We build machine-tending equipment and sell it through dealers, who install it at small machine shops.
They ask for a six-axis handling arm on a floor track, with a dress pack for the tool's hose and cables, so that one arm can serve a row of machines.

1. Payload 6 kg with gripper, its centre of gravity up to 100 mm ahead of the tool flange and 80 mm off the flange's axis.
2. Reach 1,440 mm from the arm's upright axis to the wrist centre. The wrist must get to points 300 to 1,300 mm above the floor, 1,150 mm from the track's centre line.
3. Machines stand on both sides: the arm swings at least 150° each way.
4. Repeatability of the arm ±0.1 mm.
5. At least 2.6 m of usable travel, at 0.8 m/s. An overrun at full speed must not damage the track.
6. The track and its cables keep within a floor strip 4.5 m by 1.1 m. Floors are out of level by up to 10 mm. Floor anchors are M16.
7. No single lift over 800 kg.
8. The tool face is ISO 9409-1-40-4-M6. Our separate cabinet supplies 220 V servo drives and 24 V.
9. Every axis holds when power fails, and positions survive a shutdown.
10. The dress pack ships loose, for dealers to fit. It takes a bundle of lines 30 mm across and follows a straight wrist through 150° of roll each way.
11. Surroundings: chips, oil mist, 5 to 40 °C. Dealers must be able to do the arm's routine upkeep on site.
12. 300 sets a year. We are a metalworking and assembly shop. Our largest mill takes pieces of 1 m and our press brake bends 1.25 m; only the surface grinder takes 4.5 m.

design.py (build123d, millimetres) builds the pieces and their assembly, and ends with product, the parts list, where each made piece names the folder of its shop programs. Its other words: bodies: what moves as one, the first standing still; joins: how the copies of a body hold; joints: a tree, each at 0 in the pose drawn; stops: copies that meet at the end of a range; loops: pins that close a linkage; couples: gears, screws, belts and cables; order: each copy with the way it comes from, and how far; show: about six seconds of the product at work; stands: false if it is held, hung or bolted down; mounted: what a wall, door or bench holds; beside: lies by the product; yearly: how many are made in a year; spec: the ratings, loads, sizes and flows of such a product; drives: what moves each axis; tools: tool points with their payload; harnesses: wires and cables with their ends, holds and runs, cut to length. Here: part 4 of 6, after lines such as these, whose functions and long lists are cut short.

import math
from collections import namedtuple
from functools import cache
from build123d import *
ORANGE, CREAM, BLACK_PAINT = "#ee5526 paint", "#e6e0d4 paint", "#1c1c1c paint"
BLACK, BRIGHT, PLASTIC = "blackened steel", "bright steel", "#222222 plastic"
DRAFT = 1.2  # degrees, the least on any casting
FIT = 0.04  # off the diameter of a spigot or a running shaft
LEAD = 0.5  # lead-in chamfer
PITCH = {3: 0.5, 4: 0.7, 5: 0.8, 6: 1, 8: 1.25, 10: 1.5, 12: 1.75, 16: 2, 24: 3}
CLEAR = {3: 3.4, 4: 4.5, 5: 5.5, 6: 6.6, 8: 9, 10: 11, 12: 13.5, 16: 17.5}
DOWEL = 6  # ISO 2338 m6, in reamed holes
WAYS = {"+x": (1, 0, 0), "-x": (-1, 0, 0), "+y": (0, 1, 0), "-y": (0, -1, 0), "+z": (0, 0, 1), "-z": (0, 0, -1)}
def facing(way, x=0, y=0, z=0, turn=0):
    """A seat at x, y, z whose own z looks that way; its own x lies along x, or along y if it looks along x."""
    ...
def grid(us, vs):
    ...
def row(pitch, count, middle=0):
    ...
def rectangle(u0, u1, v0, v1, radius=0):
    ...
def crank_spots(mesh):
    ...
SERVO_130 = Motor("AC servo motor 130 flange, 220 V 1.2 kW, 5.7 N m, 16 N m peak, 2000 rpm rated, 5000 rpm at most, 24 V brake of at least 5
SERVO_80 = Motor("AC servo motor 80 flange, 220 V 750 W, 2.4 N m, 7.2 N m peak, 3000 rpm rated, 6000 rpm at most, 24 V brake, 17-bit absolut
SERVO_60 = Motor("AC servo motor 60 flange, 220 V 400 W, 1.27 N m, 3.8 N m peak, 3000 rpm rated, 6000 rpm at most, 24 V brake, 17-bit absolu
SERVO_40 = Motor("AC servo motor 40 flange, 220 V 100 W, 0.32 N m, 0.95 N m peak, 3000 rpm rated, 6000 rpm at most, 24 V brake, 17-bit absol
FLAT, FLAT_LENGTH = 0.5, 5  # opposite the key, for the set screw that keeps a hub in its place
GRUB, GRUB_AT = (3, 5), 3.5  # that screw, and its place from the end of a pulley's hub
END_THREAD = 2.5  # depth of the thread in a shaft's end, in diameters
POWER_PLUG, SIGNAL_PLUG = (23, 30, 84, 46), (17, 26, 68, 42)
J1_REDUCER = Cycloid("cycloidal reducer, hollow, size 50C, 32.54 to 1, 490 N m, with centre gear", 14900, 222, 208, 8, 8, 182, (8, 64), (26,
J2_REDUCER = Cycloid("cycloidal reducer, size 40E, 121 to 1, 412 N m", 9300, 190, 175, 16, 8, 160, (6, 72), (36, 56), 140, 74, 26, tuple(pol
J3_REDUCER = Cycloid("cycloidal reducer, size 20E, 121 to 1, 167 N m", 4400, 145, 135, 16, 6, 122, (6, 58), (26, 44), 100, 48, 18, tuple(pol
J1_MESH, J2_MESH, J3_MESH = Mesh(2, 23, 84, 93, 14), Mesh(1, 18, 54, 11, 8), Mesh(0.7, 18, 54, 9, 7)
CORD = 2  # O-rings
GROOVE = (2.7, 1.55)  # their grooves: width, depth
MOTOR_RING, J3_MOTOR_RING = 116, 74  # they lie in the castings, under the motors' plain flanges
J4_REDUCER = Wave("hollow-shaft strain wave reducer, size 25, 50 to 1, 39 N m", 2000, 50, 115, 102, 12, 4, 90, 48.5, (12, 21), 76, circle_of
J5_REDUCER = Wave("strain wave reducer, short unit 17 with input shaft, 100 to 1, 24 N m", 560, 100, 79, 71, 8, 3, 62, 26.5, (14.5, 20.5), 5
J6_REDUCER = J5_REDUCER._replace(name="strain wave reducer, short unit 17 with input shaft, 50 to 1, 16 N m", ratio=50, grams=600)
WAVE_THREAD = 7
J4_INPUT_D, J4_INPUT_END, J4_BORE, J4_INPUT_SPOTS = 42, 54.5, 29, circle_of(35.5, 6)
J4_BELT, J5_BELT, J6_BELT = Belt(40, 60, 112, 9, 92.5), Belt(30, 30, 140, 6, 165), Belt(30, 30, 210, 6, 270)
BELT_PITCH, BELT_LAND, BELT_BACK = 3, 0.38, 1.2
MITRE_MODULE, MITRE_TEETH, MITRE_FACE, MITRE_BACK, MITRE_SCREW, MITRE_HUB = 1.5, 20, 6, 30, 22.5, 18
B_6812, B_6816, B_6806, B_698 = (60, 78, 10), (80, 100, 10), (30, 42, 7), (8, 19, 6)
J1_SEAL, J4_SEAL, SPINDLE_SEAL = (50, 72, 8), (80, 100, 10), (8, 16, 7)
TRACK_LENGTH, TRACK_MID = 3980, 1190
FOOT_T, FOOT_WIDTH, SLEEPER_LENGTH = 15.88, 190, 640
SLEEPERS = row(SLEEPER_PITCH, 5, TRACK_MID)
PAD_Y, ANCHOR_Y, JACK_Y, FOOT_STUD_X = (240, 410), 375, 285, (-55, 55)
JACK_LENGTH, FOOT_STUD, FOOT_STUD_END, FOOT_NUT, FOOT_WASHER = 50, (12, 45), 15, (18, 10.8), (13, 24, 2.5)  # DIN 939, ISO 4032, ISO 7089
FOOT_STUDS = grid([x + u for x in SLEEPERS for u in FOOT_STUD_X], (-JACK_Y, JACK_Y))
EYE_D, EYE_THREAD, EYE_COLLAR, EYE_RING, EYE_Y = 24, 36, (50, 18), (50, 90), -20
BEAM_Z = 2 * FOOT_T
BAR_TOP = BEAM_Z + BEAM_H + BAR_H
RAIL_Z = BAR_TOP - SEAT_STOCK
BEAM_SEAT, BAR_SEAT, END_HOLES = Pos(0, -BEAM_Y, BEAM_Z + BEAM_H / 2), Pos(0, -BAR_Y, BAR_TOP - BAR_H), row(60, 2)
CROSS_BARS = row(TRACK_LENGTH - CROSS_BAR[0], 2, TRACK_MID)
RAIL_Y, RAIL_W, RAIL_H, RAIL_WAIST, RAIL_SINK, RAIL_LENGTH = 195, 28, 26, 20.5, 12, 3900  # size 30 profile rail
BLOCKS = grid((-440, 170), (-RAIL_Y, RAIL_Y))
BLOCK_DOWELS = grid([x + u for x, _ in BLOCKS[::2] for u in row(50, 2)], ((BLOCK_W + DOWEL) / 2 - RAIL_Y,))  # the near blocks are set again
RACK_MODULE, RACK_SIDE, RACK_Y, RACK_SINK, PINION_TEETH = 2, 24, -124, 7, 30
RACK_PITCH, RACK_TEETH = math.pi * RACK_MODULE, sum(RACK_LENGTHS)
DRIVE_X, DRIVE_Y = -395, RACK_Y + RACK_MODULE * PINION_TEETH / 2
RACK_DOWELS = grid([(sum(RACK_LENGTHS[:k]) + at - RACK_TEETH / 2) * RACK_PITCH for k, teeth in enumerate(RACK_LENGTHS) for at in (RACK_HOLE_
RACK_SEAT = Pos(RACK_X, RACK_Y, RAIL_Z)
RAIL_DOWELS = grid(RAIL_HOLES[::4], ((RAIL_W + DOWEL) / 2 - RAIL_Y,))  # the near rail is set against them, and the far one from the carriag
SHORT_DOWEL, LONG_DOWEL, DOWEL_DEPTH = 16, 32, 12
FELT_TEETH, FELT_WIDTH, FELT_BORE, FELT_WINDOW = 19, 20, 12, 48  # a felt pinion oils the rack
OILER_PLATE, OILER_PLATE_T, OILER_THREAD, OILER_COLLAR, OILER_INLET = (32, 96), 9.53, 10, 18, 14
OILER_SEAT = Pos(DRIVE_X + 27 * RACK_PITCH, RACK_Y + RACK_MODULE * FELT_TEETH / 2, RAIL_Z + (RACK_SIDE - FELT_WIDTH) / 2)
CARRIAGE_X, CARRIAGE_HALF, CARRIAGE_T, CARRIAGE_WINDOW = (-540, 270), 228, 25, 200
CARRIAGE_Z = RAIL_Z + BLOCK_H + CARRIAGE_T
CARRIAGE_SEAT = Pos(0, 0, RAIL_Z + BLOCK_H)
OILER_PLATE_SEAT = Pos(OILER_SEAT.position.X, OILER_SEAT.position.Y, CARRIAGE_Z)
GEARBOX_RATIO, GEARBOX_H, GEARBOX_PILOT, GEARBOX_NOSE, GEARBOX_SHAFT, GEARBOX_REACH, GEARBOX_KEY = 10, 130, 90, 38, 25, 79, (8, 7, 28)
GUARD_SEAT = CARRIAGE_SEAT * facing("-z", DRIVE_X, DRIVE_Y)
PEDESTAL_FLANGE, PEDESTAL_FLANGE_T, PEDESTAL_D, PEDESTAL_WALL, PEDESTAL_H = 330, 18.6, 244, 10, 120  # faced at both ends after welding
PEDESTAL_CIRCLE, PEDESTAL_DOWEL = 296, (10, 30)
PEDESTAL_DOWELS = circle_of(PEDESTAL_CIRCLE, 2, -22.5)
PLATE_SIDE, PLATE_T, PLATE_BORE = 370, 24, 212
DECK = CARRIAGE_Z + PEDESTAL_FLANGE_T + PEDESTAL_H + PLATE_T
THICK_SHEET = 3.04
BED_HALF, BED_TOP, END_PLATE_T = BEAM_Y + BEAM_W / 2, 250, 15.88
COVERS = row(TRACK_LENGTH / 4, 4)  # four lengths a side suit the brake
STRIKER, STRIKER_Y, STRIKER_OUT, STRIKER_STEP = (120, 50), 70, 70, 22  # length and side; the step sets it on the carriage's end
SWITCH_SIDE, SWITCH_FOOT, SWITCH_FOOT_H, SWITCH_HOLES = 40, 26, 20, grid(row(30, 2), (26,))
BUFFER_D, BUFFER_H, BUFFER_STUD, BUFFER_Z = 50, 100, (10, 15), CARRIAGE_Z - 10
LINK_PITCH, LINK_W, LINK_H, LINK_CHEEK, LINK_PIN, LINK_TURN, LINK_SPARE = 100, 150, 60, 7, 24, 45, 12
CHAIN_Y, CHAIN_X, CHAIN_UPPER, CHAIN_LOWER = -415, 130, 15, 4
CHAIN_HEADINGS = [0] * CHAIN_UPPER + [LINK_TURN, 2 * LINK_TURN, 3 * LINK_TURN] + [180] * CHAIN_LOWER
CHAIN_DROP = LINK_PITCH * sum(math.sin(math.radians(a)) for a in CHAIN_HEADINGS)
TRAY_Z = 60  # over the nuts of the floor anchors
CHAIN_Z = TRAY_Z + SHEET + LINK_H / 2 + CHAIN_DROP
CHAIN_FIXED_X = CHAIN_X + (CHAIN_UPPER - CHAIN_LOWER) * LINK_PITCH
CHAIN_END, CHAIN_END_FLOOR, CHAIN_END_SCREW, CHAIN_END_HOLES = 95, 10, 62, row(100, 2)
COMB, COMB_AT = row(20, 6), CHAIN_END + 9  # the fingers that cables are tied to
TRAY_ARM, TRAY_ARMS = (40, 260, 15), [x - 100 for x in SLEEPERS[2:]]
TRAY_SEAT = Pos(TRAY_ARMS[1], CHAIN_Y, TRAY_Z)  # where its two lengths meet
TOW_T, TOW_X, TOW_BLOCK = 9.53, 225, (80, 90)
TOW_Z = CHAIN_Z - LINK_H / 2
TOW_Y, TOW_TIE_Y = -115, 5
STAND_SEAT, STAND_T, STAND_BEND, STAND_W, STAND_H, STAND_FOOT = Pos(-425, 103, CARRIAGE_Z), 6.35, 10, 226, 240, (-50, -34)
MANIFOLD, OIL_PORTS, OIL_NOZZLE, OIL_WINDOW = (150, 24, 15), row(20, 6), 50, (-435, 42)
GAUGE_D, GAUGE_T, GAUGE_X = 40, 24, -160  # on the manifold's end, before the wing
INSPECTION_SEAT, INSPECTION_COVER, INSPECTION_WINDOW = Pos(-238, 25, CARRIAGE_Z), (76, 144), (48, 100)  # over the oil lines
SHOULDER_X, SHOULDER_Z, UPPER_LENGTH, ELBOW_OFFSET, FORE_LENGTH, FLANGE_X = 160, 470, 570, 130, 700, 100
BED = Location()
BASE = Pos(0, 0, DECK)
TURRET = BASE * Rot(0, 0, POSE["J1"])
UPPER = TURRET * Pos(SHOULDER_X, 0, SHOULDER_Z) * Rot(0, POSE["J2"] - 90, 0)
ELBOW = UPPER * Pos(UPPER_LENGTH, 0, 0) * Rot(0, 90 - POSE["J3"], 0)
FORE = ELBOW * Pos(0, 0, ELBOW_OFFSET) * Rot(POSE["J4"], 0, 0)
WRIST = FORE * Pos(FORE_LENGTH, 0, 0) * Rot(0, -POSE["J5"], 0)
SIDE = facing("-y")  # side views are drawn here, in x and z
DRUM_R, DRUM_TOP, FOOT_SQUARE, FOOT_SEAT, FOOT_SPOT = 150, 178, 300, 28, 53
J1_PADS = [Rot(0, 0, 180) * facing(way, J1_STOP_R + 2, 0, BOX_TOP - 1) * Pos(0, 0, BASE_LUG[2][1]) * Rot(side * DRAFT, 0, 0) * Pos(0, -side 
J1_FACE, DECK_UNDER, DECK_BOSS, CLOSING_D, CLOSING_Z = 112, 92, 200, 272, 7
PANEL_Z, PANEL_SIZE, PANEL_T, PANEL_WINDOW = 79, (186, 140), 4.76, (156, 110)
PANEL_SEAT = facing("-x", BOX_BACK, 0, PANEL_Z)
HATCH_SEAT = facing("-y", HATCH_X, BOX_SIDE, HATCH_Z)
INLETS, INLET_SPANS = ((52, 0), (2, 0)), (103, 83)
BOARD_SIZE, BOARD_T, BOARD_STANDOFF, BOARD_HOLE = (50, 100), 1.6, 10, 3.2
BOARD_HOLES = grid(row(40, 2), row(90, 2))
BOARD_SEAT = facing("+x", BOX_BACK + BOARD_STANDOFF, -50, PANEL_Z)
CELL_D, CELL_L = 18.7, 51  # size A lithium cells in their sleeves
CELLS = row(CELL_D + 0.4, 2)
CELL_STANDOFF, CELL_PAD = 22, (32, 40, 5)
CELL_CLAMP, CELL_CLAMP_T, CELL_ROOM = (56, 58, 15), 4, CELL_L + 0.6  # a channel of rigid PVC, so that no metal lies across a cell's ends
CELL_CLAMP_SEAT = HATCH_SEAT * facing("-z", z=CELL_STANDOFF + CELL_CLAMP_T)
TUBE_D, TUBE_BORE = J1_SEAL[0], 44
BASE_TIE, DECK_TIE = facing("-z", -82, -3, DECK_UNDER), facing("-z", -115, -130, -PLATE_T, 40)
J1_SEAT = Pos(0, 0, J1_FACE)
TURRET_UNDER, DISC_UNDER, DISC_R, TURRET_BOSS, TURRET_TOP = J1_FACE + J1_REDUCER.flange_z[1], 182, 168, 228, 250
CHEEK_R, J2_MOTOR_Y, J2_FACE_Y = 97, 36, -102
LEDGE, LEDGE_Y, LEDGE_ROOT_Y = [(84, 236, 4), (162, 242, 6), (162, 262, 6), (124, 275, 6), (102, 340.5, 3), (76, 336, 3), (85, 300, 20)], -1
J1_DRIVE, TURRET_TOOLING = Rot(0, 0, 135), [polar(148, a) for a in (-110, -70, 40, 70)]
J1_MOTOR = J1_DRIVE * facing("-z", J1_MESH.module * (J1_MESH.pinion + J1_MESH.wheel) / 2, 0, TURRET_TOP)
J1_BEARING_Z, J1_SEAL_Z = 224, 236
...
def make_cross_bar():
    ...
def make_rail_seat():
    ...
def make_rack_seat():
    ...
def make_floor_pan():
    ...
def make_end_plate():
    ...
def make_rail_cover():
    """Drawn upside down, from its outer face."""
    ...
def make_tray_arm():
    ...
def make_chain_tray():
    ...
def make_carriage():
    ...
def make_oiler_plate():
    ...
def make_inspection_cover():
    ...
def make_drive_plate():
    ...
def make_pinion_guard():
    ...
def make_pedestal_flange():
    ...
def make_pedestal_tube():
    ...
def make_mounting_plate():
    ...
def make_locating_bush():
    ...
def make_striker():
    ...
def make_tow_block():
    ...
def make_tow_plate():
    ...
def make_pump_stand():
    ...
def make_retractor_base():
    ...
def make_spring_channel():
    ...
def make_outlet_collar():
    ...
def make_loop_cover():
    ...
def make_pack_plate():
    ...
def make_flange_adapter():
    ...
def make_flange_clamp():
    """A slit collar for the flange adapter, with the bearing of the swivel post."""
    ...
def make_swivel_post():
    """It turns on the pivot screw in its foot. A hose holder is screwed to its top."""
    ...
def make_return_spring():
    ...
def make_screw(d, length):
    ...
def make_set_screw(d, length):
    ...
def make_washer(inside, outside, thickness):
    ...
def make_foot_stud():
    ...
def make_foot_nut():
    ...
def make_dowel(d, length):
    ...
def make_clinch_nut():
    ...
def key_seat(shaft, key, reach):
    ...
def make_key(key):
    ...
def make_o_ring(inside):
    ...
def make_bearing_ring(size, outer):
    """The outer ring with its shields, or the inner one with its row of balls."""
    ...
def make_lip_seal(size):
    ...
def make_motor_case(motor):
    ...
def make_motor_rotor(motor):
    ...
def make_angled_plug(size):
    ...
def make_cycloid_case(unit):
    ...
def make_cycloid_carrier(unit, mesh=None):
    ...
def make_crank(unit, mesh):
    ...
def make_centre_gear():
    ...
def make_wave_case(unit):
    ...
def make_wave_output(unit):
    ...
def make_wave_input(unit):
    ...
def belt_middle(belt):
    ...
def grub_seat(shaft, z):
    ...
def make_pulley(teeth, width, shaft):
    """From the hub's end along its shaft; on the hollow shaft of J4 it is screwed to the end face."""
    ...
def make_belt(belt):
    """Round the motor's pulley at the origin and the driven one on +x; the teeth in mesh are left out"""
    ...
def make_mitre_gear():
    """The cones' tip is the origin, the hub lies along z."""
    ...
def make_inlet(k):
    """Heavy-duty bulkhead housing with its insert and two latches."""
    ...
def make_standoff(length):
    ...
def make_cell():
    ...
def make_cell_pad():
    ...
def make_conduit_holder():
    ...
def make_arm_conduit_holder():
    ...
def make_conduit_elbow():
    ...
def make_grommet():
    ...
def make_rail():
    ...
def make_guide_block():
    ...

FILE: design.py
def make_rack():
    """The pitch line is the x axis, with a gap at the origin; the teeth point to +y."""
    slope, half = math.tan(math.radians(20)), RACK_TEETH // 2
    flank = [(RACK_PITCH / 4 - height * slope, height) for height in (-1.25 * RACK_MODULE, RACK_MODULE)]
    tooth = [(-w, h) for w, h in flank] + flank[::-1]
    edge = [((k + 0.5) * RACK_PITCH + u, v) for k in range(-half, half) for u, v in tooth]
    with BuildPart() as rack:
        prism(outline([(edge[0][0], RACK_MODULE - RACK_SIDE), *edge, (edge[-1][0], RACK_MODULE - RACK_SIDE)]), 0, RACK_SIDE)
        drill("Rack screw", RACK_SEAT, sink=RACK_SINK)
        cut(discs(DOWEL, RACK_DOWELS), 0, RACK_SIDE)
    return rack.part


def make_felt_pinion():
    with BuildPart() as wheel:
        prism(gear(RACK_MODULE, FELT_TEETH), 0, FELT_WIDTH)
        cut(discs(FELT_BORE), 0, FELT_WIDTH)
    return wheel.part


def make_oiler_axle():
    """Oil runs down its bore and out through a cross hole into the felt."""
    journal, collar, under = FELT_BORE / 2 - FIT, OILER_COLLAR / 2, CARRIAGE_Z - OILER_SEAT.position.Z
    with BuildPart() as axle:
        turned([(0, -3), (collar, -3, LEAD), (collar, -0.1), (journal, -0.1), (journal, FELT_WIDTH + 0.1), (0, FELT_WIDTH + 0.1)])
        prism(hexagon(OILER_COLLAR - 1), FELT_WIDTH + 0.1, under)
        prism(discs(OILER_THREAD), under, under + OILER_INLET)
        cut(discs(3), FELT_WIDTH / 2 - 2, under + OILER_INLET)
        cut(discs(2), -collar, collar, facing("+y", z=FELT_WIDTH / 2))
    return axle.part


def gearbox_output_profile(gap=0):
    return [(0, -40 - gap), (40 + gap, -40 - gap), (40 + gap, -18 + gap), (17.5 + gap, -18 + gap), (17.5 + gap, GEARBOX_NOSE + 2), (0, GEARBOX_NOSE + 2)]


def gearbox_input_profile(gap=0):
    top = SERVO_130.shoulder + 2 - GEARBOX_H
    return [(0, top - gap), (20 + gap, top - gap), (20 + gap, -82 - gap), (26 + gap, -82 - gap), (26 + gap, -72 + gap), (6 + gap, -72 + gap), (6 + gap, -24 + gap), (0, -24 + gap)]


def make_gearbox_case():
    with BuildPart() as case:
        turned([(0, 20 - GEARBOX_H), (57.5, 20 - GEARBOX_H), (57.5, 0), ((GEARBOX_PILOT - FIT) / 2, 0), ((GEARBOX_PILOT - FIT) / 2, GEARBOX_NOSE, 1), (0, GEARBOX_NOSE)])
        prism(panel(166, 120, 12), -SCREWS["Gearbox screw"].grip, 0)
        prism(panel(SERVO_130.side, SERVO_130.side, 12), -GEARBOX_H, 30 - GEARBOX_H)
        cut(discs(SERVO_130.pilot), -GEARBOX_H, SERVO_130.shoulder + 2 - GEARBOX_H)
        spun(gearbox_output_profile(FIT), mode=Mode.SUBTRACT)
        spun(gearbox_input_profile(FIT), mode=Mode.SUBTRACT)
        drill("Gearbox screw", GEARBOX)
        tap("J7 motor screw", GEARBOX)
    return case.part


def make_gearbox_output():
    with BuildPart() as shaft:
        spun(gearbox_output_profile())
        spun(gearbox_input_profile(FIT), mode=Mode.SUBTRACT)
        prism(discs(GEARBOX_SHAFT - FIT / 2), 0, GEARBOX_REACH)
        add(key_seat(GEARBOX_SHAFT, GEARBOX_KEY, GEARBOX_REACH) * make_key(GEARBOX_KEY), mode=Mode.SUBTRACT)
        cut(discs(8), GEARBOX_REACH - END_THREAD * 8, GEARBOX_REACH)
    return shaft.part


def make_gearbox_input():
    width, reach = keyway(SERVO_130.shaft, SERVO_130.key)
    with BuildPart() as sleeve:
        spun(gearbox_input_profile())
        for shape in (discs(SERVO_130.shaft), outline(rectangle(0, reach, -width / 2, width / 2))):
            cut(shape, -GEARBOX_H, SERVO_130.reach + 2 - GEARBOX_H)
    return sleeve.part


def make_buffer():
    d, length = BUFFER_STUD
    with BuildPart() as buffer:
        turned([(0, -length), (d / 2, -length, LEAD), (d / 2, 0), (BUFFER_D / 2, 0), (BUFFER_D / 2, BUFFER_H, 2), (0, BUFFER_H)])
    return buffer.part


def make_overtravel_switch():
    """A cube that senses upward, and the foot that it is screwed down by."""
    half = SWITCH_SIDE / 2
    with BuildPart() as switch:
        prism(panel(SWITCH_SIDE, SWITCH_SIDE, 3), 0, SWITCH_SIDE)
        prism(outline(rectangle(-half, half, 0, half + SWITCH_FOOT, 3)), 0, SWITCH_FOOT_H)
        cut(discs(CLEAR[5], SWITCH_HOLES), 0, SWITCH_FOOT_H)
    return switch.part


def make_lifting_eye():
    (collar, high), (inner, outer) = EYE_COLLAR, EYE_RING
    with BuildPart() as eye:
        turned([(0, -EYE_THREAD), (EYE_D / 2, -EYE_THREAD, 1.5), (EYE_D / 2, 0), (collar / 2, 0), (collar / 2, 8), (6, high), (0, high)])
        with Locations(facing("+x", z=outer / 2 + 1, turn=90)):
            Torus((outer + inner) / 4, (outer - inner) / 4)
    return eye.part


def chain_cheeks(x0, x1, pin_at=None, hole_at=None):
    """Side plates from x0 to x1: an inner half with a pin, an outer half with its hole, and the full thickness between."""
    outer, radius = LINK_W / 2, LINK_H / 2
    middle, inner = outer - LINK_CHEEK, outer - 2 * LINK_CHEEK
    for seat in (facing("+y"), facing("-y")):
        prism(outline(rectangle(x0, x1, -radius, radius)), inner, outer, seat)
        if hole_at is not None:
            prism(discs(LINK_H, [(hole_at, 0)]), middle, outer, seat)
            cut(outline([(hole_at - 40, -40), (hole_at + 32, -40), (hole_at + 32, 40), (hole_at - 40, 40)]), inner, middle + 0.15, seat)
            cut(discs(LINK_PIN, [(hole_at, 0)]), inner, outer, seat)
        if pin_at is not None:
            prism(discs(LINK_H, [(pin_at, 0)]), inner, middle, seat)
            cut(outline(rectangle(pin_at - 32, pin_at + 40, -40, 40)), middle - 0.15, outer, seat)
            prism(discs(LINK_PIN - 0.3, [(pin_at, 0)]), inner, outer - 1, seat)


def make_chain_link():
    with BuildPart() as link:
        chain_cheeks(0, LINK_PITCH, pin_at=LINK_PITCH, hole_at=0)
        prism(panel(32, 5, spots=grid((LINK_PITCH / 2,), row(LINK_H - 15, 2))), LINK_CHEEK - LINK_W / 2, LINK_W / 2 - LINK_CHEEK, SIDE)
    return link.part


def make_chain_end(moving):
    with BuildPart() as end:
        chain_cheeks(-CHAIN_END, 0, **{"pin_at" if moving else "hole_at": 0})
        prism(outline(rectangle(-CHAIN_END, -40, -LINK_W / 2, LINK_W / 2)), -LINK_H / 2, CHAIN_END_FLOOR - LINK_H / 2)
        prism(panel(20, 8, spots=grid((-COMB_AT,), COMB)), CHAIN_END_FLOOR / 2 - LINK_H / 2, CHAIN_END_FLOOR - LINK_H / 2)
        cut(discs(6, grid((-CHAIN_END_SCREW,), CHAIN_END_HOLES)), -LINK_H / 2, 0)
    return end.part


def make_pump():
    """Piston lubricator: its body hangs on the stand at z = 0, and up is -y."""
    with BuildPart() as pump:
        prism(panel(190, 70, 5), 0, 120)
        turned([(0, 35), (32, 35), (32, 85, 8), (0, 85)], facing("-y", 60, 0, 50))
        tap("Pump screw", PUMP_SEAT)
    return pump.part


def make_pump_tank():
    with BuildPart() as tank:
        spun([(0, 0), (58, 0), (58, 90, 20), (20, 90), (20, 102, 2), (0, 102)])
    return tank.part


def make_manifold():
    with BuildPart() as block:
        prism(panel(*MANIFOLD[:2], 2), 0, MANIFOLD[2])
        prism(discs(11, grid(OIL_PORTS, (8,))), 0, OIL_NOZZLE, SIDE)
        prism(discs(10), GAUGE_X, 0, facing("+x", z=MANIFOLD[2] / 2))
        turned([(0, 1), (GAUGE_D / 2, 1), (GAUGE_D / 2, GAUGE_T, 1), (GAUGE_D / 2 - 3, GAUGE_T), (GAUGE_D / 2 - 3, GAUGE_T - 2), (0, GAUGE_T - 2)], Pos(GAUGE_X, 0))
        drill("Manifold screw", MANIFOLD_SEAT)
    return block.part


def hose_seat(run):
    """A place on the hose, so far along it from its inner end; z looks along the hose."""
    straight, bend = HOSE_START - HOSE_BEND_X, math.pi * HOSE_BEND_R
    turn = math.degrees(min(max(run - straight, 0), bend) / HOSE_BEND_R)
    beyond = min(run - straight, 0) + max(run - straight - bend, 0)
    return Pos(HOSE_BEND_X, -HOSE_BEND_R, HOSE_Z) * Rot(0, 0, turn) * facing("-x", -beyond, HOSE_BEND_R)


def make_hose():
    straight, bend = HOSE_START - HOSE_BEND_X, math.pi * HOSE_BEND_R
    with BuildSketch() as wall:
        Circle(HOSE_ROOT / 2)
        Circle(HOSE_BORE / 2, mode=Mode.SUBTRACT)
    rib = make_washer(HOSE_ROOT - 1, HOSE_D, HOSE_PITCH / 2)
    with BuildPart() as hose:
        prism(wall.sketch, 0, straight, hose_seat(0))
        revolve(hose_seat(straight) * wall.sketch, Axis((HOSE_BEND_X, -HOSE_BEND_R, 0), (0, 0, 1)), 180)
        prism(wall.sketch, 0, HOSE_LENGTH - straight - bend, hose_seat(straight + bend))
        add([hose_seat(run) * rib for run in range(1, HOSE_LENGTH - 4, HOSE_PITCH)])
    return hose.part


def make_hose_fitting(profile):
    with BuildPart() as fitting:
        spun(profile)
    return fitting.part


def make_end_sleeve():
    with BuildPart() as sleeve:
        spun(END_SLEEVE)
        cut(panel(2, 0.6, spots=grid(row(2 * END_SLEEVE[2][0], 2), (0,))), END_SLEEVE[1][1], END_SLEEVE[2][1])  # the seam between its shells
        for way in ("+y", "-y"):  # wells of the two screws in its ball
            cut(discs(6, grid(row(52, 2), (0,))), 10, 40, facing(way))
    return sleeve.part


def make_cable_insert():
    with BuildPart() as insert:
        spun(CABLE_INSERT)
        cut(slots(2, 20, [(0, 0)], 90), CABLE_INSERT[0][1], CABLE_INSERT[-1][1])  # the slit that the cables are pushed through
    return insert.part


def make_wear_ring():
    with BuildPart() as ring:
        spun(WEAR_RING)
        with BuildPart(mode=Mode.SUBTRACT):  # the seam between its shells
            prism(outline(rectangle(-40, 40, -20, 20)), -0.3, 0.3, facing("+y"))
            spun([(0, -16), (25, -16), (32, 0), (25, 16), (0, 16)], mode=Mode.SUBTRACT)
        for way in ("+y", "-y"):  # wells of its two screws and their nuts
            cut(discs(6, grid(row(54, 2), (0,))), 8, 40, facing(way))
    return ring.part


def make_hose_band(profile):
    """A worm-drive clip."""
    (_, z0, _), _, (outer, z1, _), _ = profile
    worm = facing("+x", 0, outer + 3, (z0 + z1) / 2)
    with BuildPart() as band:
        spun(profile)
        prism(discs(10), -9, 9, worm)
        prism(hexagon(7), 9, 14, worm)
    return band.part


def make_pivot_screw():
    (head, high), shoulder, shank = PIVOT_HEAD, (PIVOT_D - FIT) / 2, SWIVEL_THREAD / 2
    with BuildPart() as screw:
        turned([(0, -PIVOT_THREAD), (shank, -PIVOT_THREAD, LEAD), (shank, 0), (shoulder, 0), (shoulder, PIVOT_L), (head / 2, PIVOT_L), (head / 2, PIVOT_L + high, LEAD), (0, PIVOT_L + high)])
        cut(hexagon(PIVOT_D / 2), PIVOT_L + high - 4, PIVOT_L + high)
    return screw.part


def make_inlet_nut():
    with BuildPart() as nut:
        prism(hexagon(INLET_NUT[0]), 0, INLET_NUT[1])
        cut(discs(INLET_NECK), 0, INLET_NUT[1])
    return nut.part


def make_hose_holder():
    with BuildPart() as holder:
        prism(outline([(-27, 0), (27, 0), (27, 56, 10), (-27, 56, 10)]), -16, 16, facing("+x"))
        prism(panel(16, 62, 2), 24, 36)  # hinge and latch
        cut(discs(HOSE_D, [(0, 30)]), -16, 16, facing("+x"))
        turned([(0, 0), (CLEAR[8] / 2, 0), (CLEAR[8] / 2, 4), (9, 8.5), (9, 20), (0, 20)], mode=Mode.SUBTRACT)  # for an ISO 10642 M8
        for way in ("+y", "-y"):  # pockets between its ribs
            cut(panel(11, 7, 1, grid(row(14, 2), row(10, 2))), 24, 27, facing(way, z=12))
    return holder.part


# ================================================================ assembly
def under_heads(name, depth=0):
    bolts = SCREWS[name]
    return [bolts.link * bolts.seat * Pos(*spot, -depth) for spot in bolts.spots]


def screws(name):
    return copies(make_screw(SCREWS[name].d, SCREWS[name].length), under_heads(name))


def plug_seat(motor_seat, socket, turn):
    mouth, way, _ = SERVO_130.sockets[socket]
    return motor_seat * facing(way, *mouth, turn)


def ring_on(face):
    """An O-ring lies on the floor of the groove in that face."""
    return face * Pos(0, 0, CORD / 2 - GROOVE[1])


def on_ledge(edge, along):
    """A seat on a drafted side of the turret's ledge, so far from its corner, in line with the arm's lugs."""
    (x0, z0, _), (x1, z1, _) = LEDGE[edge:edge + 2]
    side = facing("-y", x0, LEDGE_ROOT_Y, z0, math.degrees(math.atan2(z1 - z0, x1 - x0)))
    return TURRET * side * Rot(90 - DRAFT, 0, 0) * Pos(along, LEDGE_ROOT_Y - sum(ARM_LUG_Y) / 2) * Rot(0, 0, 90)


def chain_seats():
    seats, pin = [], Vector(CHAIN_X, CHAIN_Y, CHAIN_Z)
    for heading in CHAIN_HEADINGS:
        seats.append(Pos(pin) * Rot(0, heading, 0))
        pin = (seats[-1] * Pos(LINK_PITCH, 0, 0)).position
    return seats


BOTH_SIDES = (MID, MID * HALF_TURN)
SWITCH_SEATS = [Pos(x, STRIKER_Y, BAR_TOP) for x in CROSS_BARS]
LARGE_MOTORS = (TURRET * J1_MOTOR, TURRET * J2_MOTOR, J7_MOTOR)
PLUG_TURNS = (180, 0, 180)

J2_PADS = (on_ledge(3, 22), on_ledge(3, 41), on_ledge(4, 13))
J2_ROTOR = UPPER * facing("-y", y=J2_MOTOR_Y)
J3_ROTOR = UPPER * facing("-y", UPPER_LENGTH, J3_MOTOR_Y, 0, 90)
LARGE_ROTORS = (TURRET * J1_MOTOR, J2_ROTOR, J7_MOTOR)
J4_MOTOR_PULLEY = ELBOW * J4_MOTOR * Pos(0, 0, SERVO_60.shoulder)
WRIST_MOTORS = (FORE * J5_MOTOR, FORE * J6_MOTOR)
WRIST_PULLEYS = (*[seat * Pos(0, 0, SERVO_40.shoulder) for seat in WRIST_MOTORS], FORE * facing("+y", FORE_LENGTH, WRIST_PULLEY_Y), WRIST * SIDE * Pos(0, 0, WRIST_PULLEY_Y))
MITRES = (WRIST * SIDE, WRIST * facing("+x", turn=180 / MITRE_TEETH))
SPINDLE_SEATS = [WRIST * SIDE * Pos(0, 0, z) for z in SPINDLE_BEARINGS]
J6_INPUT = WRIST * J6_SEAT * Rot(0, 0, -180 / MITRE_TEETH)
J4_KEY = ELBOW * J4_MOTOR * small_key_seat(SERVO_60, SERVO_60.reach)
# Of the four pulleys, then of the mitre gears
WRIST_KEYS = [shaft * small_key_seat(SERVO_40, reach) for shaft, reach in (*[(seat, SERVO_40.reach) for seat in WRIST_MOTORS], (FORE * J5_SEAT, SPINDLE_END - J5_FACE_Y), (WRIST * SIDE, SPINDLE_END), (WRIST * SIDE, MITRE_BACK), (J6_INPUT, J6_FACE_X - SHAFT_TIP))]
PORT_SEATS = [link * seat for link, ports in ((BASE, BASE_PORTS), (TURRET, TURRET_PORTS), (UPPER, ARM_PORTS), (ELBOW, ELBOW_PORTS), (WRIST, WRIST_PORTS)) for seat, _ in ports]
INLET_SEATS = [BASE * PANEL_SEAT * Pos(u, v, PANEL_T) for u, v in INLETS]
HOSE_TIP, PACK_INLET = HOSE_LAY * hose_seat(HOSE_LENGTH), PACK * facing("-x", LOOP_X[0], INLET_Y, HOSE_Z)


def copies(piece, places):
    return [place * piece for place in places]


if __name__ == "__main__":
    assembly = Compound(children=[
        *copies(make_foot_pad(), [Pos(x, 0, 0) * Rot(0, 0, turn) for x in SLEEPERS for turn in (0, 180)]),  # Foot pad
        *copies(make_sleeper(), [Pos(x, 0, FOOT_T) for x in SLEEPERS]),  # Sleeper
        *copies(make_set_screw(16, JACK_LENGTH), [Pos(x, y, FOOT_T + JACK_LENGTH) for x, y in grid(SLEEPERS, (-JACK_Y, JACK_Y))]),  # Jack screw
        *copies(make_foot_stud(), [Pos(*spot, FOOT_T) for spot in FOOT_STUDS]),  # Foot stud
        *copies(make_washer(*FOOT_WASHER), [Pos(*spot, BEAM_Z) for spot in FOOT_STUDS]),  # Foot washer
        *copies(make_foot_nut(), [Pos(*spot, BEAM_Z + FOOT_WASHER[2]) for spot in FOOT_STUDS]),  # Foot nut
        *copies(make_beam(), [side * BEAM_SEAT for side in BOTH_SIDES]),  # Beam
        MID * BAR_SEAT * make_rack_seat(),  # Rack seat-1
        MID * HALF_TURN * BAR_SEAT * make_rail_seat(),  # Rail seat-1
        *copies(make_tray_arm(), [Pos(x, CHAIN_Y, TRAY_Z) for x in TRAY_ARMS]),  # Tray arm
        *copies(make_cross_bar(), [Pos(x, 0, BAR_TOP) for x in CROSS_BARS]),  # Cross bar
        MID * Pos(0, 0, BEAM_Z) * make_floor_pan(),  # Floor pan-1
        *copies(make_lifting_eye(), [Pos(x, EYE_Y, BAR_TOP) for x in CROSS_BARS]),  # Lifting eye
        *copies(make_rail(), [side * Pos(0, -RAIL_Y, RAIL_Z) for side in BOTH_SIDES]),  # Rail
        RACK_SEAT * make_rack(),  # Rack-1
        *copies(make_dowel(DOWEL, LONG_DOWEL), [RACK_SEAT * Pos(*spot, -DOWEL_DEPTH) for spot in RACK_DOWELS]),  # Rack dowel
        *copies(make_dowel(DOWEL, SHORT_DOWEL), [MID * Pos(*spot, RAIL_Z - DOWEL_DEPTH) for spot in RAIL_DOWELS]),  # Rail dowel
        *copies(make_end_plate(), [side * facing("+x", TRACK_LENGTH / 2) for side in BOTH_SIDES]),  # End plate
        *copies(make_buffer(), [side * facing("-x", TRACK_LENGTH / 2, y, BUFFER_Z) for side in BOTH_SIDES for y in (-RAIL_Y, RAIL_Y)]),  # Buffer
        *copies(make_overtravel_switch(), SWITCH_SEATS),  # Overtravel switch
        *copies(make_rail_cover(), [side * facing("-z", x, 0, BED_TOP) for side in BOTH_SIDES for x in COVERS]),  # Rail cover
        *copies(make_chain_tray(), (TRAY_SEAT, TRAY_SEAT * HALF_TURN)),  # Chain tray
        Pos(CHAIN_FIXED_X, CHAIN_Y, CHAIN_Z - CHAIN_DROP) * make_chain_end(False),  # Chain fixed end-1
        *copies(make_chain_link(), chain_seats()),  # Chain link
        Pos(CHAIN_X, CHAIN_Y, CHAIN_Z) * make_chain_end(True),  # Chain moving end-1
        *copies(make_guide_block(), [Pos(x, y, RAIL_Z) for x, y in BLOCKS]),  # Guide block
        CARRIAGE_SEAT * make_carriage(),  # Carriage-1
        *copies(make_dowel(DOWEL, SHORT_DOWEL), [CARRIAGE_SEAT * Pos(*spot, DOWEL_DEPTH - SHORT_DOWEL) for spot in BLOCK_DOWELS]),  # Block dowel
        *copies(make_dowel(*PEDESTAL_DOWEL), [Pos(*spot, CARRIAGE_Z - PEDESTAL_DOWEL[1] / 2) for spot in PEDESTAL_DOWELS]),  # Pedestal dowel
        OILER_PLATE_SEAT * make_oiler_plate(),  # Oiler plate-1
        INSPECTION_SEAT * make_inspection_cover(),  # Inspection cover-1
        OILER_SEAT * make_oiler_axle(),  # Oiler axle-1
        OILER_SEAT * Rot(0, 0, -90) * make_felt_pinion(),  # Felt pinion-1
        Pos(DRIVE_X, DRIVE_Y, CARRIAGE_Z) * make_drive_plate(),  # Drive plate-1
        GUARD_SEAT * make_pinion_guard(),  # Pinion guard-1
        GEARBOX * make_gearbox_case(),  # Gearbox case-1
        GEARBOX * Rot(0, 0, -90) * make_gearbox_output(),  # Gearbox output-1
        GEARBOX * Rot(0, 0, 90) * make_gearbox_input(),  # Gearbox input-1
        GEARBOX * Rot(0, 0, -90) * key_seat(GEARBOX_SHAFT, GEARBOX_KEY, GEARBOX_REACH) * make_key(GEARBOX_KEY),  # Pinion key-1
        GEARBOX * Rot(0, 0, -90) * make_track_pinion(),  # Track pinion-1
        Pos(0, 0, CARRIAGE_Z) * make_pedestal_flange(),  # Pedestal flange-1
        Pos(0, 0, CARRIAGE_Z + PEDESTAL_FLANGE_T) * make_pedestal_tube(),  # Pedestal tube-1
        Pos(0, 0, DECK - PLATE_T) * make_mounting_plate(),  # Mounting plate-1
        *copies(make_locating_bush(), [BASE * Pos(*spot) for spot in BUSH_SPOTS]),  # Locating bush
        *copies(make_striker(), [Pos(x, STRIKER_Y, CARRIAGE_Z) * Rot(0, 0, turn) for x, turn in zip(CARRIAGE_X, (180, 0))]),  # Striker
        Pos(TOW_X, TOW_Y, CARRIAGE_Z) * make_tow_block(),  # Tow block-1
        Pos(0, 0, TOW_Z - TOW_T) * make_tow_plate(),  # Tow plate-1
        STAND_SEAT * make_pump_stand(),  # Pump stand-1
        PUMP_SEAT * make_pump(),  # Lubricator-1
        PUMP_SEAT * facing("-y", -35, -35, 61) * make_pump_tank(),  # Lubricator tank-1
        MANIFOLD_SEAT * make_manifold(),  # Oil manifold-1
        BASE * make_base(),  # Base-1
        *copies(make_washer(*WASHER_16), [BASE * Pos(*spot, FOOT_SEAT) for spot in SCREWS["Base bolt"].spots]),  # Base washer
        BASE * Pos(0, 0, DECK_UNDER) * make_cable_tube(),  # Cable tube-1
        BASE * Pos(0, 0, DECK_UNDER) * make_tube_liner(),  # Tube liner-1
        ring_on(BASE * facing("-z", z=DECK_UNDER)) * make_o_ring(TUBE_D),  # Tube O-ring-1
        *copies(make_washer(*HARD_WASHER[10]), under_heads("J1 output screw", HARD_WASHER[10][2]) + under_heads("J3 output screw", HARD_WASHER[10][2])),  # Small hard washer
        *copies(make_washer(*HARD_WASHER[12]), under_heads("J2 output screw", HARD_WASHER[12][2])),  # Large hard washer
        BASE * BASE_TIE * make_base_tie_bracket(),  # Base tie bracket-1
        *copies(make_tie_bracket(), (FORE * FORE_TIE, BASE * DECK_TIE)),  # Tie bracket
        BASE * facing("-z", z=CLOSING_Z) * make_closing_plate(),  # Closing plate-1
        BASE * PANEL_SEAT * make_connector_panel(),  # Connector panel-1
        INLET_SEATS[0] * make_inlet(0),  # Power connector-1
        INLET_SEATS[1] * make_inlet(1),  # Encoder connector-1
        *copies(make_standoff(BOARD_STANDOFF), [BASE * BOARD_SEAT * Pos(*spot, -BOARD_STANDOFF) for spot in BOARD_HOLES]),  # Board standoff
        BASE * BOARD_SEAT * make_encoder_board(),  # Encoder board-1
        BASE * HATCH_SEAT * FLIP * make_battery_hatch(),  # Battery hatch-1
        *copies(make_standoff(CELL_STANDOFF), [BASE * HATCH_SEAT * Pos(*spot) for spot in SCREWS["Cell clamp screw"].spots]),  # Cell post
        *copies(make_cell(), [BASE * HATCH_SEAT * facing("+y", u, 0, CELL_D / 2) for u in CELLS]),  # Encoder battery
        BASE * CELL_CLAMP_SEAT * make_cell_clamp(),  # Cell clamp-1
        BASE * CELL_CLAMP_SEAT * Pos(0, 0, CELL_CLAMP_T) * make_cell_pad(),  # Cell pad-1
        BASE * J1_SEAT * make_cycloid_carrier(J1_REDUCER),  # J1 reducer carrier-1
        TURRET * J1_SEAT * make_cycloid_case(J1_REDUCER),  # J1 reducer case-1
        TURRET * J1_SEAT * J1_DRIVE * make_centre_gear(),  # J1 centre gear-1
        ring_on(BASE * J1_SEAT * FLIP) * make_o_ring(J1_REDUCER.output - 8),  # J1 output O-ring-1
        ring_on(TURRET * Pos(0, 0, TURRET_UNDER)) * make_o_ring(J1_REDUCER.body),  # J1 case O-ring-1
        TURRET * make_turret(),  # Turret-1
        TURRET * Pos(0, 0, J1_BEARING_Z) * make_bearing_ring(B_6812, True),  # J1 bearing outer-1
        TURRET * Pos(0, 0, J1_BEARING_Z) * make_bearing_ring(B_6812, False),  # J1 bearing inner-1
        TURRET * Pos(0, 0, J1_SEAL_Z) * make_lip_seal(J1_SEAL),  # J1 oil seal-1
        *copies(make_motor_case(SERVO_130), LARGE_MOTORS),  # Large motor
        *copies(make_motor_rotor(SERVO_130), LARGE_ROTORS),  # Large rotor
        *copies(make_key(SERVO_130.key), [seat * key_seat(SERVO_130.shaft, SERVO_130.key, SERVO_130.reach) for seat in LARGE_ROTORS]),  # Motor key
        *copies(make_o_ring(MOTOR_RING), [ring_on(seat * FLIP) for seat in LARGE_MOTORS[:2]]),  # Motor O-ring
        *copies(make_angled_plug(POWER_PLUG), [plug_seat(seat, 0, turn) for seat, turn in zip(LARGE_MOTORS, PLUG_TURNS)]),  # Power plug
        *copies(make_angled_plug(SIGNAL_PLUG), [plug_seat(seat, 1, turn) for seat, turn in zip(LARGE_MOTORS, PLUG_TURNS)]),  # Encoder plug
        TURRET * J1_MOTOR * make_j1_input_gear(),  # J1 input gear-1
        *copies(make_gear_washer(), (TURRET * J1_MOTOR * Pos(0, 0, SERVO_130.reach + 1), GEARBOX * Pos(0, 0, GEARBOX_REACH + 1))),  # Gear washer
        TURRET * J1_STOP_SEAT * make_j1_stop(),  # J1 stop-1
        TURRET * BRACKET_SEAT * make_harness_bracket(),  # Harness bracket-1
        *copies(make_clinch_nut(), [seat * FLIP for name in CLINCHED for seat in under_heads(name, SCREWS[name].grip + THICK_SHEET)]),  # Clinch nut
        TURRET * make_turret_hood(),  # Turret hood-1
        TURRET * TURRET_HOLDER * make_conduit_holder(),  # Conduit holder-1
        UPPER * ARM_HOLDER * make_arm_conduit_holder(),  # Arm conduit holder-1
        *copies(make_small_stop_pad(), [BASE * seat for seat in J1_PADS] + [ELBOW * J3_STOP_SEAT * seat for seat in J3_PADS]),  # Small stop pad
        *copies(make_large_stop_pad(), J2_PADS),  # Large stop pad
        *copies(make_set_screw(PLUG_D, 8), PORT_SEATS),  # Grease plug
        TURRET * J2_SEAT * make_cycloid_case(J2_REDUCER),  # J2 reducer case-1
        UPPER * J2_OUTPUT * make_cycloid_carrier(J2_REDUCER, J2_MESH),  # J2 reducer carrier-1
        *copies(make_crank(J2_REDUCER, J2_MESH), [UPPER * J2_OUTPUT * Pos(*spot) * Rot(0, 0, 90) for spot in crank_spots(J2_MESH)]),  # J2 crank gear
        ring_on(UPPER * J2_OUTPUT * FLIP) * make_o_ring(J2_REDUCER.output - 8),  # J2 output O-ring-1
        ring_on(TURRET * J2_SEAT * Pos(0, 0, J2_REDUCER.flange_z[1])) * make_o_ring(J2_REDUCER.body),  # J2 case O-ring-1
        J2_ROTOR * make_j2_input_gear(),  # J2 input gear-1
        UPPER * make_upper_arm(),  # Upper arm-1
        ELBOW * make_elbow_housing(),  # Elbow housing-1
        ELBOW * J3_SEAT * make_cycloid_case(J3_REDUCER),  # J3 reducer case-1
        UPPER * J3_OUTPUT * make_cycloid_carrier(J3_REDUCER, J3_MESH),  # J3 reducer carrier-1
        *copies(make_crank(J3_REDUCER, J3_MESH), [UPPER * J3_OUTPUT * Pos(*spot) * Rot(0, 0, 90) for spot in crank_spots(J3_MESH)]),  # J3 crank gear
        ring_on(UPPER * J3_OUTPUT * FLIP) * make_o_ring(J3_REDUCER.output - 8),  # J3 output O-ring-1
        ring_on(ELBOW * J3_SEAT * Pos(0, 0, J3_REDUCER.flange_z[1])) * make_o_ring(J3_REDUCER.body),  # J3 case O-ring-1
        ELBOW * J3_STOP_SEAT * make_j3_stop(),  # J3 stop-1
        ELBOW * J3_MOTOR * make_motor_case(SERVO_80),  # J3 motor-1
        J3_ROTOR * make_motor_rotor(SERVO_80),  # J3 rotor-1
        J3_ROTOR * key_seat(SERVO_80.shaft, SERVO_80.key, SERVO_80.reach) * make_key(SERVO_80.key),  # J3 key-1
        J3_ROTOR * make_j3_input_gear(),  # J3 input gear-1
        ring_on(ELBOW * J3_MOTOR * FLIP) * make_o_ring(J3_MOTOR_RING),  # J3 motor O-ring-1
        ELBOW * J4_SEAT * make_wave_case(J4_REDUCER),  # J4 reducer case-1
        FORE * facing("-x", J4_FACE_X) * make_wave_output(J4_REDUCER),  # J4 reducer output-1
        ELBOW * J4_SEAT * make_wave_input(J4_REDUCER),  # J4 wave generator-1
        ELBOW * facing("-x", ELBOW_BACK - SERVO_60.shoulder, 0, ELBOW_OFFSET) * make_pulley(J4_BELT.large, J4_BELT.width, J4_INPUT_D),  # J4 hollow pulley-1
        ELBOW * J4_MOTOR * make_motor_case(SERVO_60),  # J4 motor-1
        ELBOW * J4_MOTOR * make_motor_rotor(SERVO_60),  # J4 rotor-1
        ELBOW * J4_MOTOR * make_j4_motor_plate(),  # J4 motor plate-1
        J4_MOTOR_PULLEY * make_pulley(J4_BELT.small, J4_BELT.width, SERVO_60.shaft),  # J4 motor pulley-1
        J4_MOTOR_PULLEY * Pos(0, 0, belt_middle(J4_BELT)) * HALF_TURN * make_belt(J4_BELT),  # J4 belt-1
        ELBOW * make_elbow_cover(),  # Elbow cover-1
        *copies(make_conduit_elbow(), [ELBOW * seat for seat in FITTINGS]),  # Conduit fitting
        *copies(make_grommet(), [ELBOW * seat for seat in GROMMETS]),  # Grommet
        FORE * facing("+x", J4_BEARING_X) * make_bearing_ring(B_6816, True),  # J4 bearing outer-1
        FORE * facing("+x", J4_BEARING_X) * make_bearing_ring(B_6816, False),  # J4 bearing inner-1
        FORE * facing("+x", J4_SEAL_X) * make_lip_seal(J4_SEAL),  # J4 oil seal-1
        FORE * facing("+x") * make_j4_shaft(),  # J4 shaft-1
        FORE * facing("+x") * make_j4_sleeve(),  # J4 sleeve-1
        FORE * facing("+x") * make_neck_disc(),  # Neck disc-1
        FORE * facing("+x", NECK_DOWEL_X, *NECK_DOWEL) * make_dowel(DOWEL, SHORT_DOWEL),  # Neck dowel-1
        FORE * make_forearm(),  # Forearm-1
        FORE * J4_STOP_SEAT * make_j4_stop(),  # J4 stop-1
        *copies(make_forearm_cover(), [FORE * facing(way) * Pos(0, 0, FORE_SIDE) for way in ("+y", "-y")]),  # Forearm cover
        *copies(make_motor_case(SERVO_40), WRIST_MOTORS),  # Wrist motor
        *copies(make_motor_rotor(SERVO_40), WRIST_MOTORS),  # Wrist rotor
        *copies(make_wrist_motor_plate(), WRIST_MOTORS),  # Wrist motor plate
        *copies(make_pulley(J5_BELT.small, J5_BELT.width, SERVO_40.shaft), WRIST_PULLEYS),  # Wrist pulley
        *copies(make_set_screw(*GRUB), [seat * grub_seat(SERVO_40.shaft, GRUB_AT) for seat in WRIST_PULLEYS]),  # Set screw
        *copies(make_set_screw(*GRUB), [seat * grub_seat(SERVO_40.shaft, MITRE_SCREW) for seat in MITRES]),  # Set screw
        J4_MOTOR_PULLEY * grub_seat(SERVO_60.shaft, GRUB_AT) * make_set_screw(*GRUB),  # Set screw-7
        J4_KEY * make_key(SERVO_60.key),  # J4 key-1
        *copies(make_key(SERVO_40.key), WRIST_KEYS),  # Wrist key

        WRIST_PULLEYS[0] * Pos(0, 0, belt_middle(J5_BELT)) * make_belt(J5_BELT),  # J5 belt-1
        WRIST_PULLEYS[1] * Pos(0, 0, belt_middle(J6_BELT)) * make_belt(J6_BELT),  # J6 belt-1
        FORE * J5_SEAT * make_wave_case(J5_REDUCER),  # J5 reducer case-1
        WRIST * facing("+y", y=J5_FACE_Y) * make_wave_output(J5_REDUCER),  # J5 reducer output-1
        FORE * J5_SEAT * make_wave_input(J5_REDUCER),  # J5 wave generator-1
        FORE * facing("-y", FORE_LENGTH) * make_bearing_cap(),  # Bearing cap-1
        WRIST * SIDE * Pos(0, 0, CAP_BEARING_Y) * make_bearing_ring(B_6806, True),  # J5 bearing outer-1
        WRIST * SIDE * Pos(0, 0, CAP_BEARING_Y) * make_bearing_ring(B_6806, False),  # J5 bearing inner-1
        WRIST * make_wrist_housing(),  # Wrist housing-1
        WRIST * SIDE * make_trunnion(),  # Trunnion-1
        *copies(make_bearing_ring(B_698, True), SPINDLE_SEATS),  # Spindle bearing outer
        *copies(make_bearing_ring(B_698, False), SPINDLE_SEATS),  # Spindle bearing inner
        WRIST * SIDE * Pos(0, 0, SPINDLE_SEAL_Y) * make_lip_seal(SPINDLE_SEAL),  # Spindle oil seal-1
        WRIST * SIDE * make_mitre_spindle(),  # Mitre spindle-1
        *copies(make_mitre_gear(), MITRES),  # Mitre gear
        WRIST * J6_SEAT * make_wave_case(J6_REDUCER),  # J6 reducer case-1
        WRIST * J6_SEAT * make_wave_output(J6_REDUCER),  # J6 reducer output-1
        J6_INPUT * make_wave_input(J6_REDUCER),  # J6 wave generator-1
        WRIST * facing("+x") * make_nose_cap(),  # Nose cap-1
        WRIST * facing("+x") * make_tool_flange(),  # Tool flange-1
        PACK * make_retractor_base(),  # Retractor base-1
        PACK * make_spring_channel(),  # Spring channel-1
        PACK * HOSE_AXIS * make_outlet_collar(),  # Outlet collar-1
        PACK * make_loop_cover(),  # Loop cover-1
        HOSE_LAY * make_hose(),  # Dress hose-1
        PACK * HOSE_AXIS * Pos(0, 0, FRONT_SEAT) * make_return_spring(),  # Return spring-1
        HOSE_LAY * hose_seat(0) * make_hose_fitting(SPRING_SEAT),  # Spring seat-1
        *copies(make_wear_ring(), [HOSE_LAY * hose_seat(run) for run in RINGS]),  # Wear ring
        HOSE_TIP * make_end_sleeve(),  # End sleeve-1
        HOSE_TIP * HALF_TURN * make_hose_band(SLEEVE_BAND),  # Sleeve band-1
        HOSE_TIP * make_hose_fitting(END_RING),  # End ring-1
        PACK_INLET * make_hose_fitting(INLET_SLEEVE),  # Inlet sleeve-1
        PACK_INLET * HALF_TURN * make_hose_band(INLET_BAND),  # Inlet band-1
        PACK_INLET * make_cable_insert(),  # Cable insert-1
        PACK_INLET * facing("-z", z=-INLET_WALL) * make_inlet_nut(),  # Inlet nut-1
        *copies(make_hose_holder(), [PACK * Pos(x, -140, 0) for x in (110, 225)]),  # Hose holder
        PACK * Pos(690, 30, 0) * make_pack_plate(),  # Pack plate-1
        PACK * ADAPTER_SEAT * make_flange_adapter(),  # Flange adapter-1
        PACK * ADAPTER_SEAT * Pos(*TOOL_DOWEL[2], 1 - TOOL_DOWEL[1]) * make_dowel(DOWEL, SHORT_DOWEL),  # Adapter dowel-1
        PACK * CLAMP_SEAT * make_flange_clamp(),  # Flange clamp-1
        PACK * SWIVEL_SEAT * make_swivel_post(),  # Swivel post-1
        PACK * SWIVEL_SEAT * FLIP * make_pivot_screw(),  # Pivot screw-1
        *screws("Rail screw"),  # Rail screw
        *screws("Rack screw"),  # Rack screw
        *screws("Pan screw"),  # Pan screw
        *screws("Right end screw"),  # Right end screw
        *screws("Switch screw"),  # Switch screw
        *screws("Bed earth screw"),  # Bed earth screw
        *screws("Near cover screw"),  # Near cover screw
        *screws("Tray screw"),  # Tray screw
        *screws("Fixed end screw"),  # Fixed end screw
        *screws("Block screw"),  # Block screw
        *screws("Drive plate screw"),  # Drive plate screw
        *screws("Gearbox screw"),  # Gearbox screw
        *screws("Pinion screw"),  # Pinion screw
        *screws("Guard screw"),  # Guard screw
        *screws("Oiler screw"),  # Oiler screw
        *screws("Inspection screw"),  # Inspection screw
        *screws("Carriage earth screw"),  # Carriage earth screw
        *screws("J7 motor screw"),  # J7 motor screw
        *screws("Pedestal screw"),  # Pedestal screw
        *screws("Striker screw"),  # Striker screw
        *screws("Tow screw"),  # Tow screw
        *screws("Moving end screw"),  # Moving end screw
        *screws("Stand screw"),  # Stand screw
        *screws("Pump screw"),  # Pump screw
        *screws("Manifold screw"),  # Manifold screw
        *screws("Deck tie screw"),  # Deck tie screw
        *screws("Base bolt"),  # Base bolt
        *screws("J1 output screw"),  # J1 output screw
        *screws("Tube screw"),  # Tube screw
        *screws("Base tie screw"),  # Base tie screw
        *screws("Base earth screw"),  # Base earth screw
        *screws("Closing screw"),  # Closing screw
        *screws("Panel screw"),  # Panel screw
        *screws("Inlet screw"),  # Inlet screw
        *screws("Standoff screw"),  # Standoff screw
        *screws("Board screw"),  # Board screw
        *screws("Hatch screw"),  # Hatch screw
        *screws("Cell post screw"),  # Cell post screw
        *screws("Cell clamp screw"),  # Cell clamp screw
        *screws("J1 case screw"),  # J1 case screw
        *screws("J1 motor screw"),  # J1 motor screw
        *screws("J1 gear screw"),  # J1 gear screw
        *screws("J1 stop screw"),  # J1 stop screw
        *screws("J2 case screw"),  # J2 case screw
        *screws("J2 motor screw"),  # J2 motor screw
        *screws("J2 gear screw"),  # J2 gear screw
        *screws("Bracket screw"),  # Bracket screw
        *screws("Turret holder screw"),  # Turret holder screw
        *screws("Hood front screw"),  # Hood front screw
        *screws("Hood rear screw"),  # Hood rear screw
        *screws("J2 output screw"),  # J2 output screw
        *screws("J3 output screw"),  # J3 output screw
        *screws("Arm holder screw"),  # Arm holder screw
        *screws("J3 case screw"),  # J3 case screw
        *screws("J3 stop screw"),  # J3 stop screw
        *screws("J3 motor screw"),  # J3 motor screw
        *screws("J3 gear screw"),  # J3 gear screw
        *screws("J4 case screw"),  # J4 case screw
        *screws("J4 pulley screw"),  # J4 pulley screw
        *screws("J4 motor screw"),  # J4 motor screw
        *screws("J4 plate screw"),  # J4 plate screw
        *screws("Elbow cover screw"),  # Elbow cover screw
        *screws("J4 output screw"),  # J4 output screw
        *screws("Neck disc screw"),  # Neck disc screw
        *screws("Neck screw"),  # Neck screw
        *screws("J4 stop screw"),  # J4 stop screw
        *screws("Forearm tie screw"),  # Forearm tie screw
        *screws("J5 case screw"),  # J5 case screw
        *screws("Bearing cap screw"),  # Bearing cap screw
        *screws("J5 motor screw"),  # J5 motor screw
        *screws("J5 plate screw"),  # J5 plate screw
        *screws("J6 motor screw"),  # J6 motor screw
        *screws("J6 plate screw"),  # J6 plate screw
        *screws("J5 cover screw"),  # J5 cover screw
        *screws("J6 cover screw"),  # J6 cover screw
        *screws("J5 output screw"),  # J5 output screw
        *screws("Trunnion screw"),  # Trunnion screw
        *screws("J6 case screw"),  # J6 case screw
        *screws("Flange screw"),  # Flange screw
        *screws("Retractor screw"),  # Retractor screw
        *screws("Clamp screw"),  # Clamp screw
        *screws("Left end screw"),  # Left end screw
        *screws("Far cover screw"),  # Far cover screw
    ])


# ================================================================ pieces
def named(text):
    """The copies in a list such as "Carriage, Guide block-1..4, Motor key-3"."""
    names = []
    for item in text.split(", "):
        piece, _, numbers = (item if item[-1].isdigit() else item + "-1").rpartition("-")
        first, _, last = numbers.partition("..")
        names += [f"{piece}-{k}" for k in range(int(first), int(last or first) + 1)]
    return names


def point(seat, x=0, y=0, z=0):
    return [round(value, 3) for value in (seat * Pos(x, y, z)).position]


def toward(seat, way="+z"):
    return [round(value, 6) for value in (seat * Pos(WAYS.get(way, way))).position - seat.position]


def made(material, finish, names):
    return {name: {"folder": name.lower().replace(" ", "_"), "material": material, "finish": finish} for name in names.split(", ")}


def bought(name, finish, material="steel", grams=0, threads=()):
    return {"bought": name, "finish": finish, "material": material} | ({"grams": round(grams)} if grams else {}) | ({"threads": threads} if threads else {})


def thread(d, z0, z1, spots=((0, 0),), seat=BED, male=False, pitch=0):
    return [{"male": male, "d": d, "pitch": pitch or PITCH[d], "from": point(seat, *spot, z0), "to": point(seat, *spot, z1)} for spot in spots]


def motor_parts(case, rotor, motor):
    if motor.end_screw:
        outside = [thread(width, -8, 0, seat=facing(way, *mouth), male=True, pitch=1)[0] for mouth, way, width in motor.sockets if motor is SERVO_130]
        inside = thread(motor.end_screw, motor.reach, motor.reach - END_THREAD * motor.end_screw)
    else:
        outside, inside = thread(motor.screw, 0, -motor.flange, motor_spots(motor)), ()
    return {case: bought(motor.name, BLACK_PAINT, "aluminium", 0.75 * motor.grams, outside), rotor: bought(motor.name, BRIGHT, "steel", 0.25 * motor.grams, inside)}


def cycloid_parts(axis, unit, gear_name):
    return {
        f"{axis} reducer case": bought(unit.name, ORANGE, grams=0.42 * unit.grams),
        f"{axis} reducer carrier": bought(unit.name, BRIGHT, grams=0.48 * unit.grams, threads=thread(unit.bolt, 0, 2 * unit.bolt, unit.spots)),
        f"{axis} {gear_name}": bought(unit.name, BRIGHT),
        f"{axis} output O-ring": o_ring(unit.output - 8),
        f"{axis} case O-ring": o_ring(unit.body),
    }


def wave_parts(axis, unit, input_threads=()):
    return {
        f"{axis} reducer case": bought(unit.name, ORANGE if unit is J6_REDUCER else BLACK, grams=0.72 * unit.grams),
        f"{axis} reducer output": bought(unit.name, BRIGHT, grams=0.17 * unit.grams, threads=thread(unit.bolt, 0, WAVE_THREAD, unit.spots)),
        f"{axis} wave generator": bought(unit.name, BRIGHT, grams=0.11 * unit.grams, threads=input_threads),
    }


def bearing_parts(name, number, size, grams):
    return {f"{name} {ring}": bought(f"deep-groove ball bearing {number}-2RS C3, {size[0]} x {size[1]} x {size[2]}", BRIGHT, grams=grams / 2) for ring in ("outer", "inner")}


def o_ring(inside):
    return bought(f"ORING {inside}x{CORD}", "black rubber", "rubber NBR")


def hard_washer(d):
    return bought("washer ISO 7092 M{}, {} x {} x {}, hardened 300 HV".format(d, *HARD_WASHER[d]), ORANGE)


def lip_seal(size):
    return bought(f"rotary shaft seal {size[0]} x {size[1]} x {size[2]}", "black rubber", "rubber NBR")


def timing_belt(belt):
    return bought(f"timing belt HTD {belt.teeth * BELT_PITCH}-3M-{belt.width}", "black rubber", "rubber CR")


def timing_pulley(teeth, width, shaft):
    threads = () if shaft == J4_INPUT_D else thread(GRUB[0], FLAT, FLAT - GRUB[1], seat=grub_seat(shaft, GRUB_AT))
    return bought(f"timing pulley HTD {teeth}-3M-{width}, bore {shaft}", "aluminium", "aluminium", threads=threads)


def parallel_key(key):
    return bought(f"parallel key DIN 6885 A {key[0]} x {key[1]} x {key[2]}", BRIGHT)


RAIL_NAME, GEARBOX_NAME = "profile rail guide, size 30, with two ball carriages", f"planetary gearbox, size 115, {GEARBOX_RATIO} to 1, 160 N m"
PUMP_NAME, CHAIN_THREADS = "piston lubricator with 1 litre tank, 24 V 20 W", thread(6, -LINK_H / 2, CHAIN_END_FLOOR - LINK_H / 2, grid((-CHAIN_END_SCREW,), CHAIN_END_HOLES))
OILER_NAME = f"felt lubricating pinion, module {RACK_MODULE}, {FELT_TEETH} teeth, on a hollow axle M{OILER_THREAD}"
IRON, CAST_ALLOY, STEEL, SHEET_STEEL = "ductile iron", "aluminium A356", "mild steel S235", "steel DC01"
PIECES = {
    **made(IRON, ORANGE, "Base, Turret, Upper arm"),
    **made(CAST_ALLOY, ORANGE, "Elbow housing, Turret hood, Elbow cover, Forearm, Forearm cover, Wrist housing"),
    **made("case-hardening steel 16MnCr5", BRIGHT, "J1 input gear, J2 input gear, J3 input gear, Track pinion"),
    **made("steel C45", BLACK, "Cable tube, J4 shaft, Trunnion, Mitre spindle"),
    **made("steel C45", ORANGE, "Neck disc, J1 stop, J3 stop, J4 stop"),
    **made("steel C45", "nickel", "Tool flange"),
    **made("aluminium 6061-T6", "aluminium", "Bearing cap"),
    **made("aluminium 6061-T6", ORANGE, "Nose cap"),
    **made("aluminium 6061-T6", "black anodised aluminium", "Flange clamp, Flange adapter, Swivel post, Retractor base"),
    **made("acetal (POM)", "white plastic", "J4 sleeve"),
    **made("PVC", "#6b6f73 plastic", "Cell clamp"),
    **made(SHEET_STEEL, ORANGE, "Closing plate, Battery hatch, Harness bracket"),
    **made("acetal (POM)", "white plastic", "Tube liner"),
    **made(SHEET_STEEL, "zinc steel", "Tie bracket, Base tie bracket, J4 motor plate, Wrist motor plate, Gear washer"),
    **made(SHEET_STEEL, CREAM, "Floor pan, Rail cover, Chain tray, Inspection cover"),
    **made(STEEL, CREAM, "Foot pad, Sleeper, Beam, Rail seat, Rack seat, Tray arm, End plate, Carriage, Pedestal flange, Pedestal tube, Striker, Tow block, Tow plate"),
    **made(STEEL, BLACK_PAINT, "Drive plate, Pack plate, Pump stand"),
    **made(STEEL, ORANGE, "Connector panel"),
    **made(STEEL, "#c2b23e paint", "Mounting plate"),
    **made("ABS", PLASTIC, "Spring channel, Loop cover"),
    **made("acetal (POM)", PLASTIC, "Outlet collar"),
    **made("PA6", PLASTIC, "Pinion guard"),
    **made("spring steel", BLACK, "Return spring"),
    **made("FR4", "green", "Encoder board"),
    **made(STEEL, CREAM, "Cross bar, Oiler plate"),
    **made("steel C45", BLACK, "Locating bush"),
    **made("rubber NBR", "#ee5526 rubber", "Small stop pad, Large stop pad"),
    **{name: {"bought": f"ISO4762 M{bolts.d}x{bolts.length}", "finish": bolts.finish} for name, bolts in SCREWS.items()},
    "Set screw": {"bought": f"ISO4026 M{GRUB[0]}x{GRUB[1]}", "finish": BLACK},
    "Grease plug": bought("taper screw plug DIN906 M8x1, steel, hexagon socket 4", ORANGE, threads=thread(PLUG_D, 0, -8, male=True, pitch=PLUG_PITCH)),  # its taper of 1 in 16 is drawn parallel
    "Jack screw": {"bought": f"ISO4026 M16x{JACK_LENGTH}", "finish": BLACK},
    "Foot stud": bought("stud DIN 939 M{} x {}, 8.8".format(*FOOT_STUD), BLACK, threads=thread(FOOT_STUD[0], 0, -FOOT_STUD_END, male=True) + thread(FOOT_STUD[0], FOOT_STUD[1] - 30, FOOT_STUD[1], male=True)),
    "Foot washer": {"bought": f"ISO7089 M{FOOT_STUD[0]}", "finish": BLACK},
    "Foot nut": {"bought": f"ISO4032 M{FOOT_STUD[0]}", "finish": BLACK},
    "Rack dowel": {"bought": f"ISO2338 {DOWEL}x{LONG_DOWEL}", "finish": BRIGHT},
    "Rail dowel": {"bought": f"ISO2338 {DOWEL}x{SHORT_DOWEL}", "finish": BRIGHT},
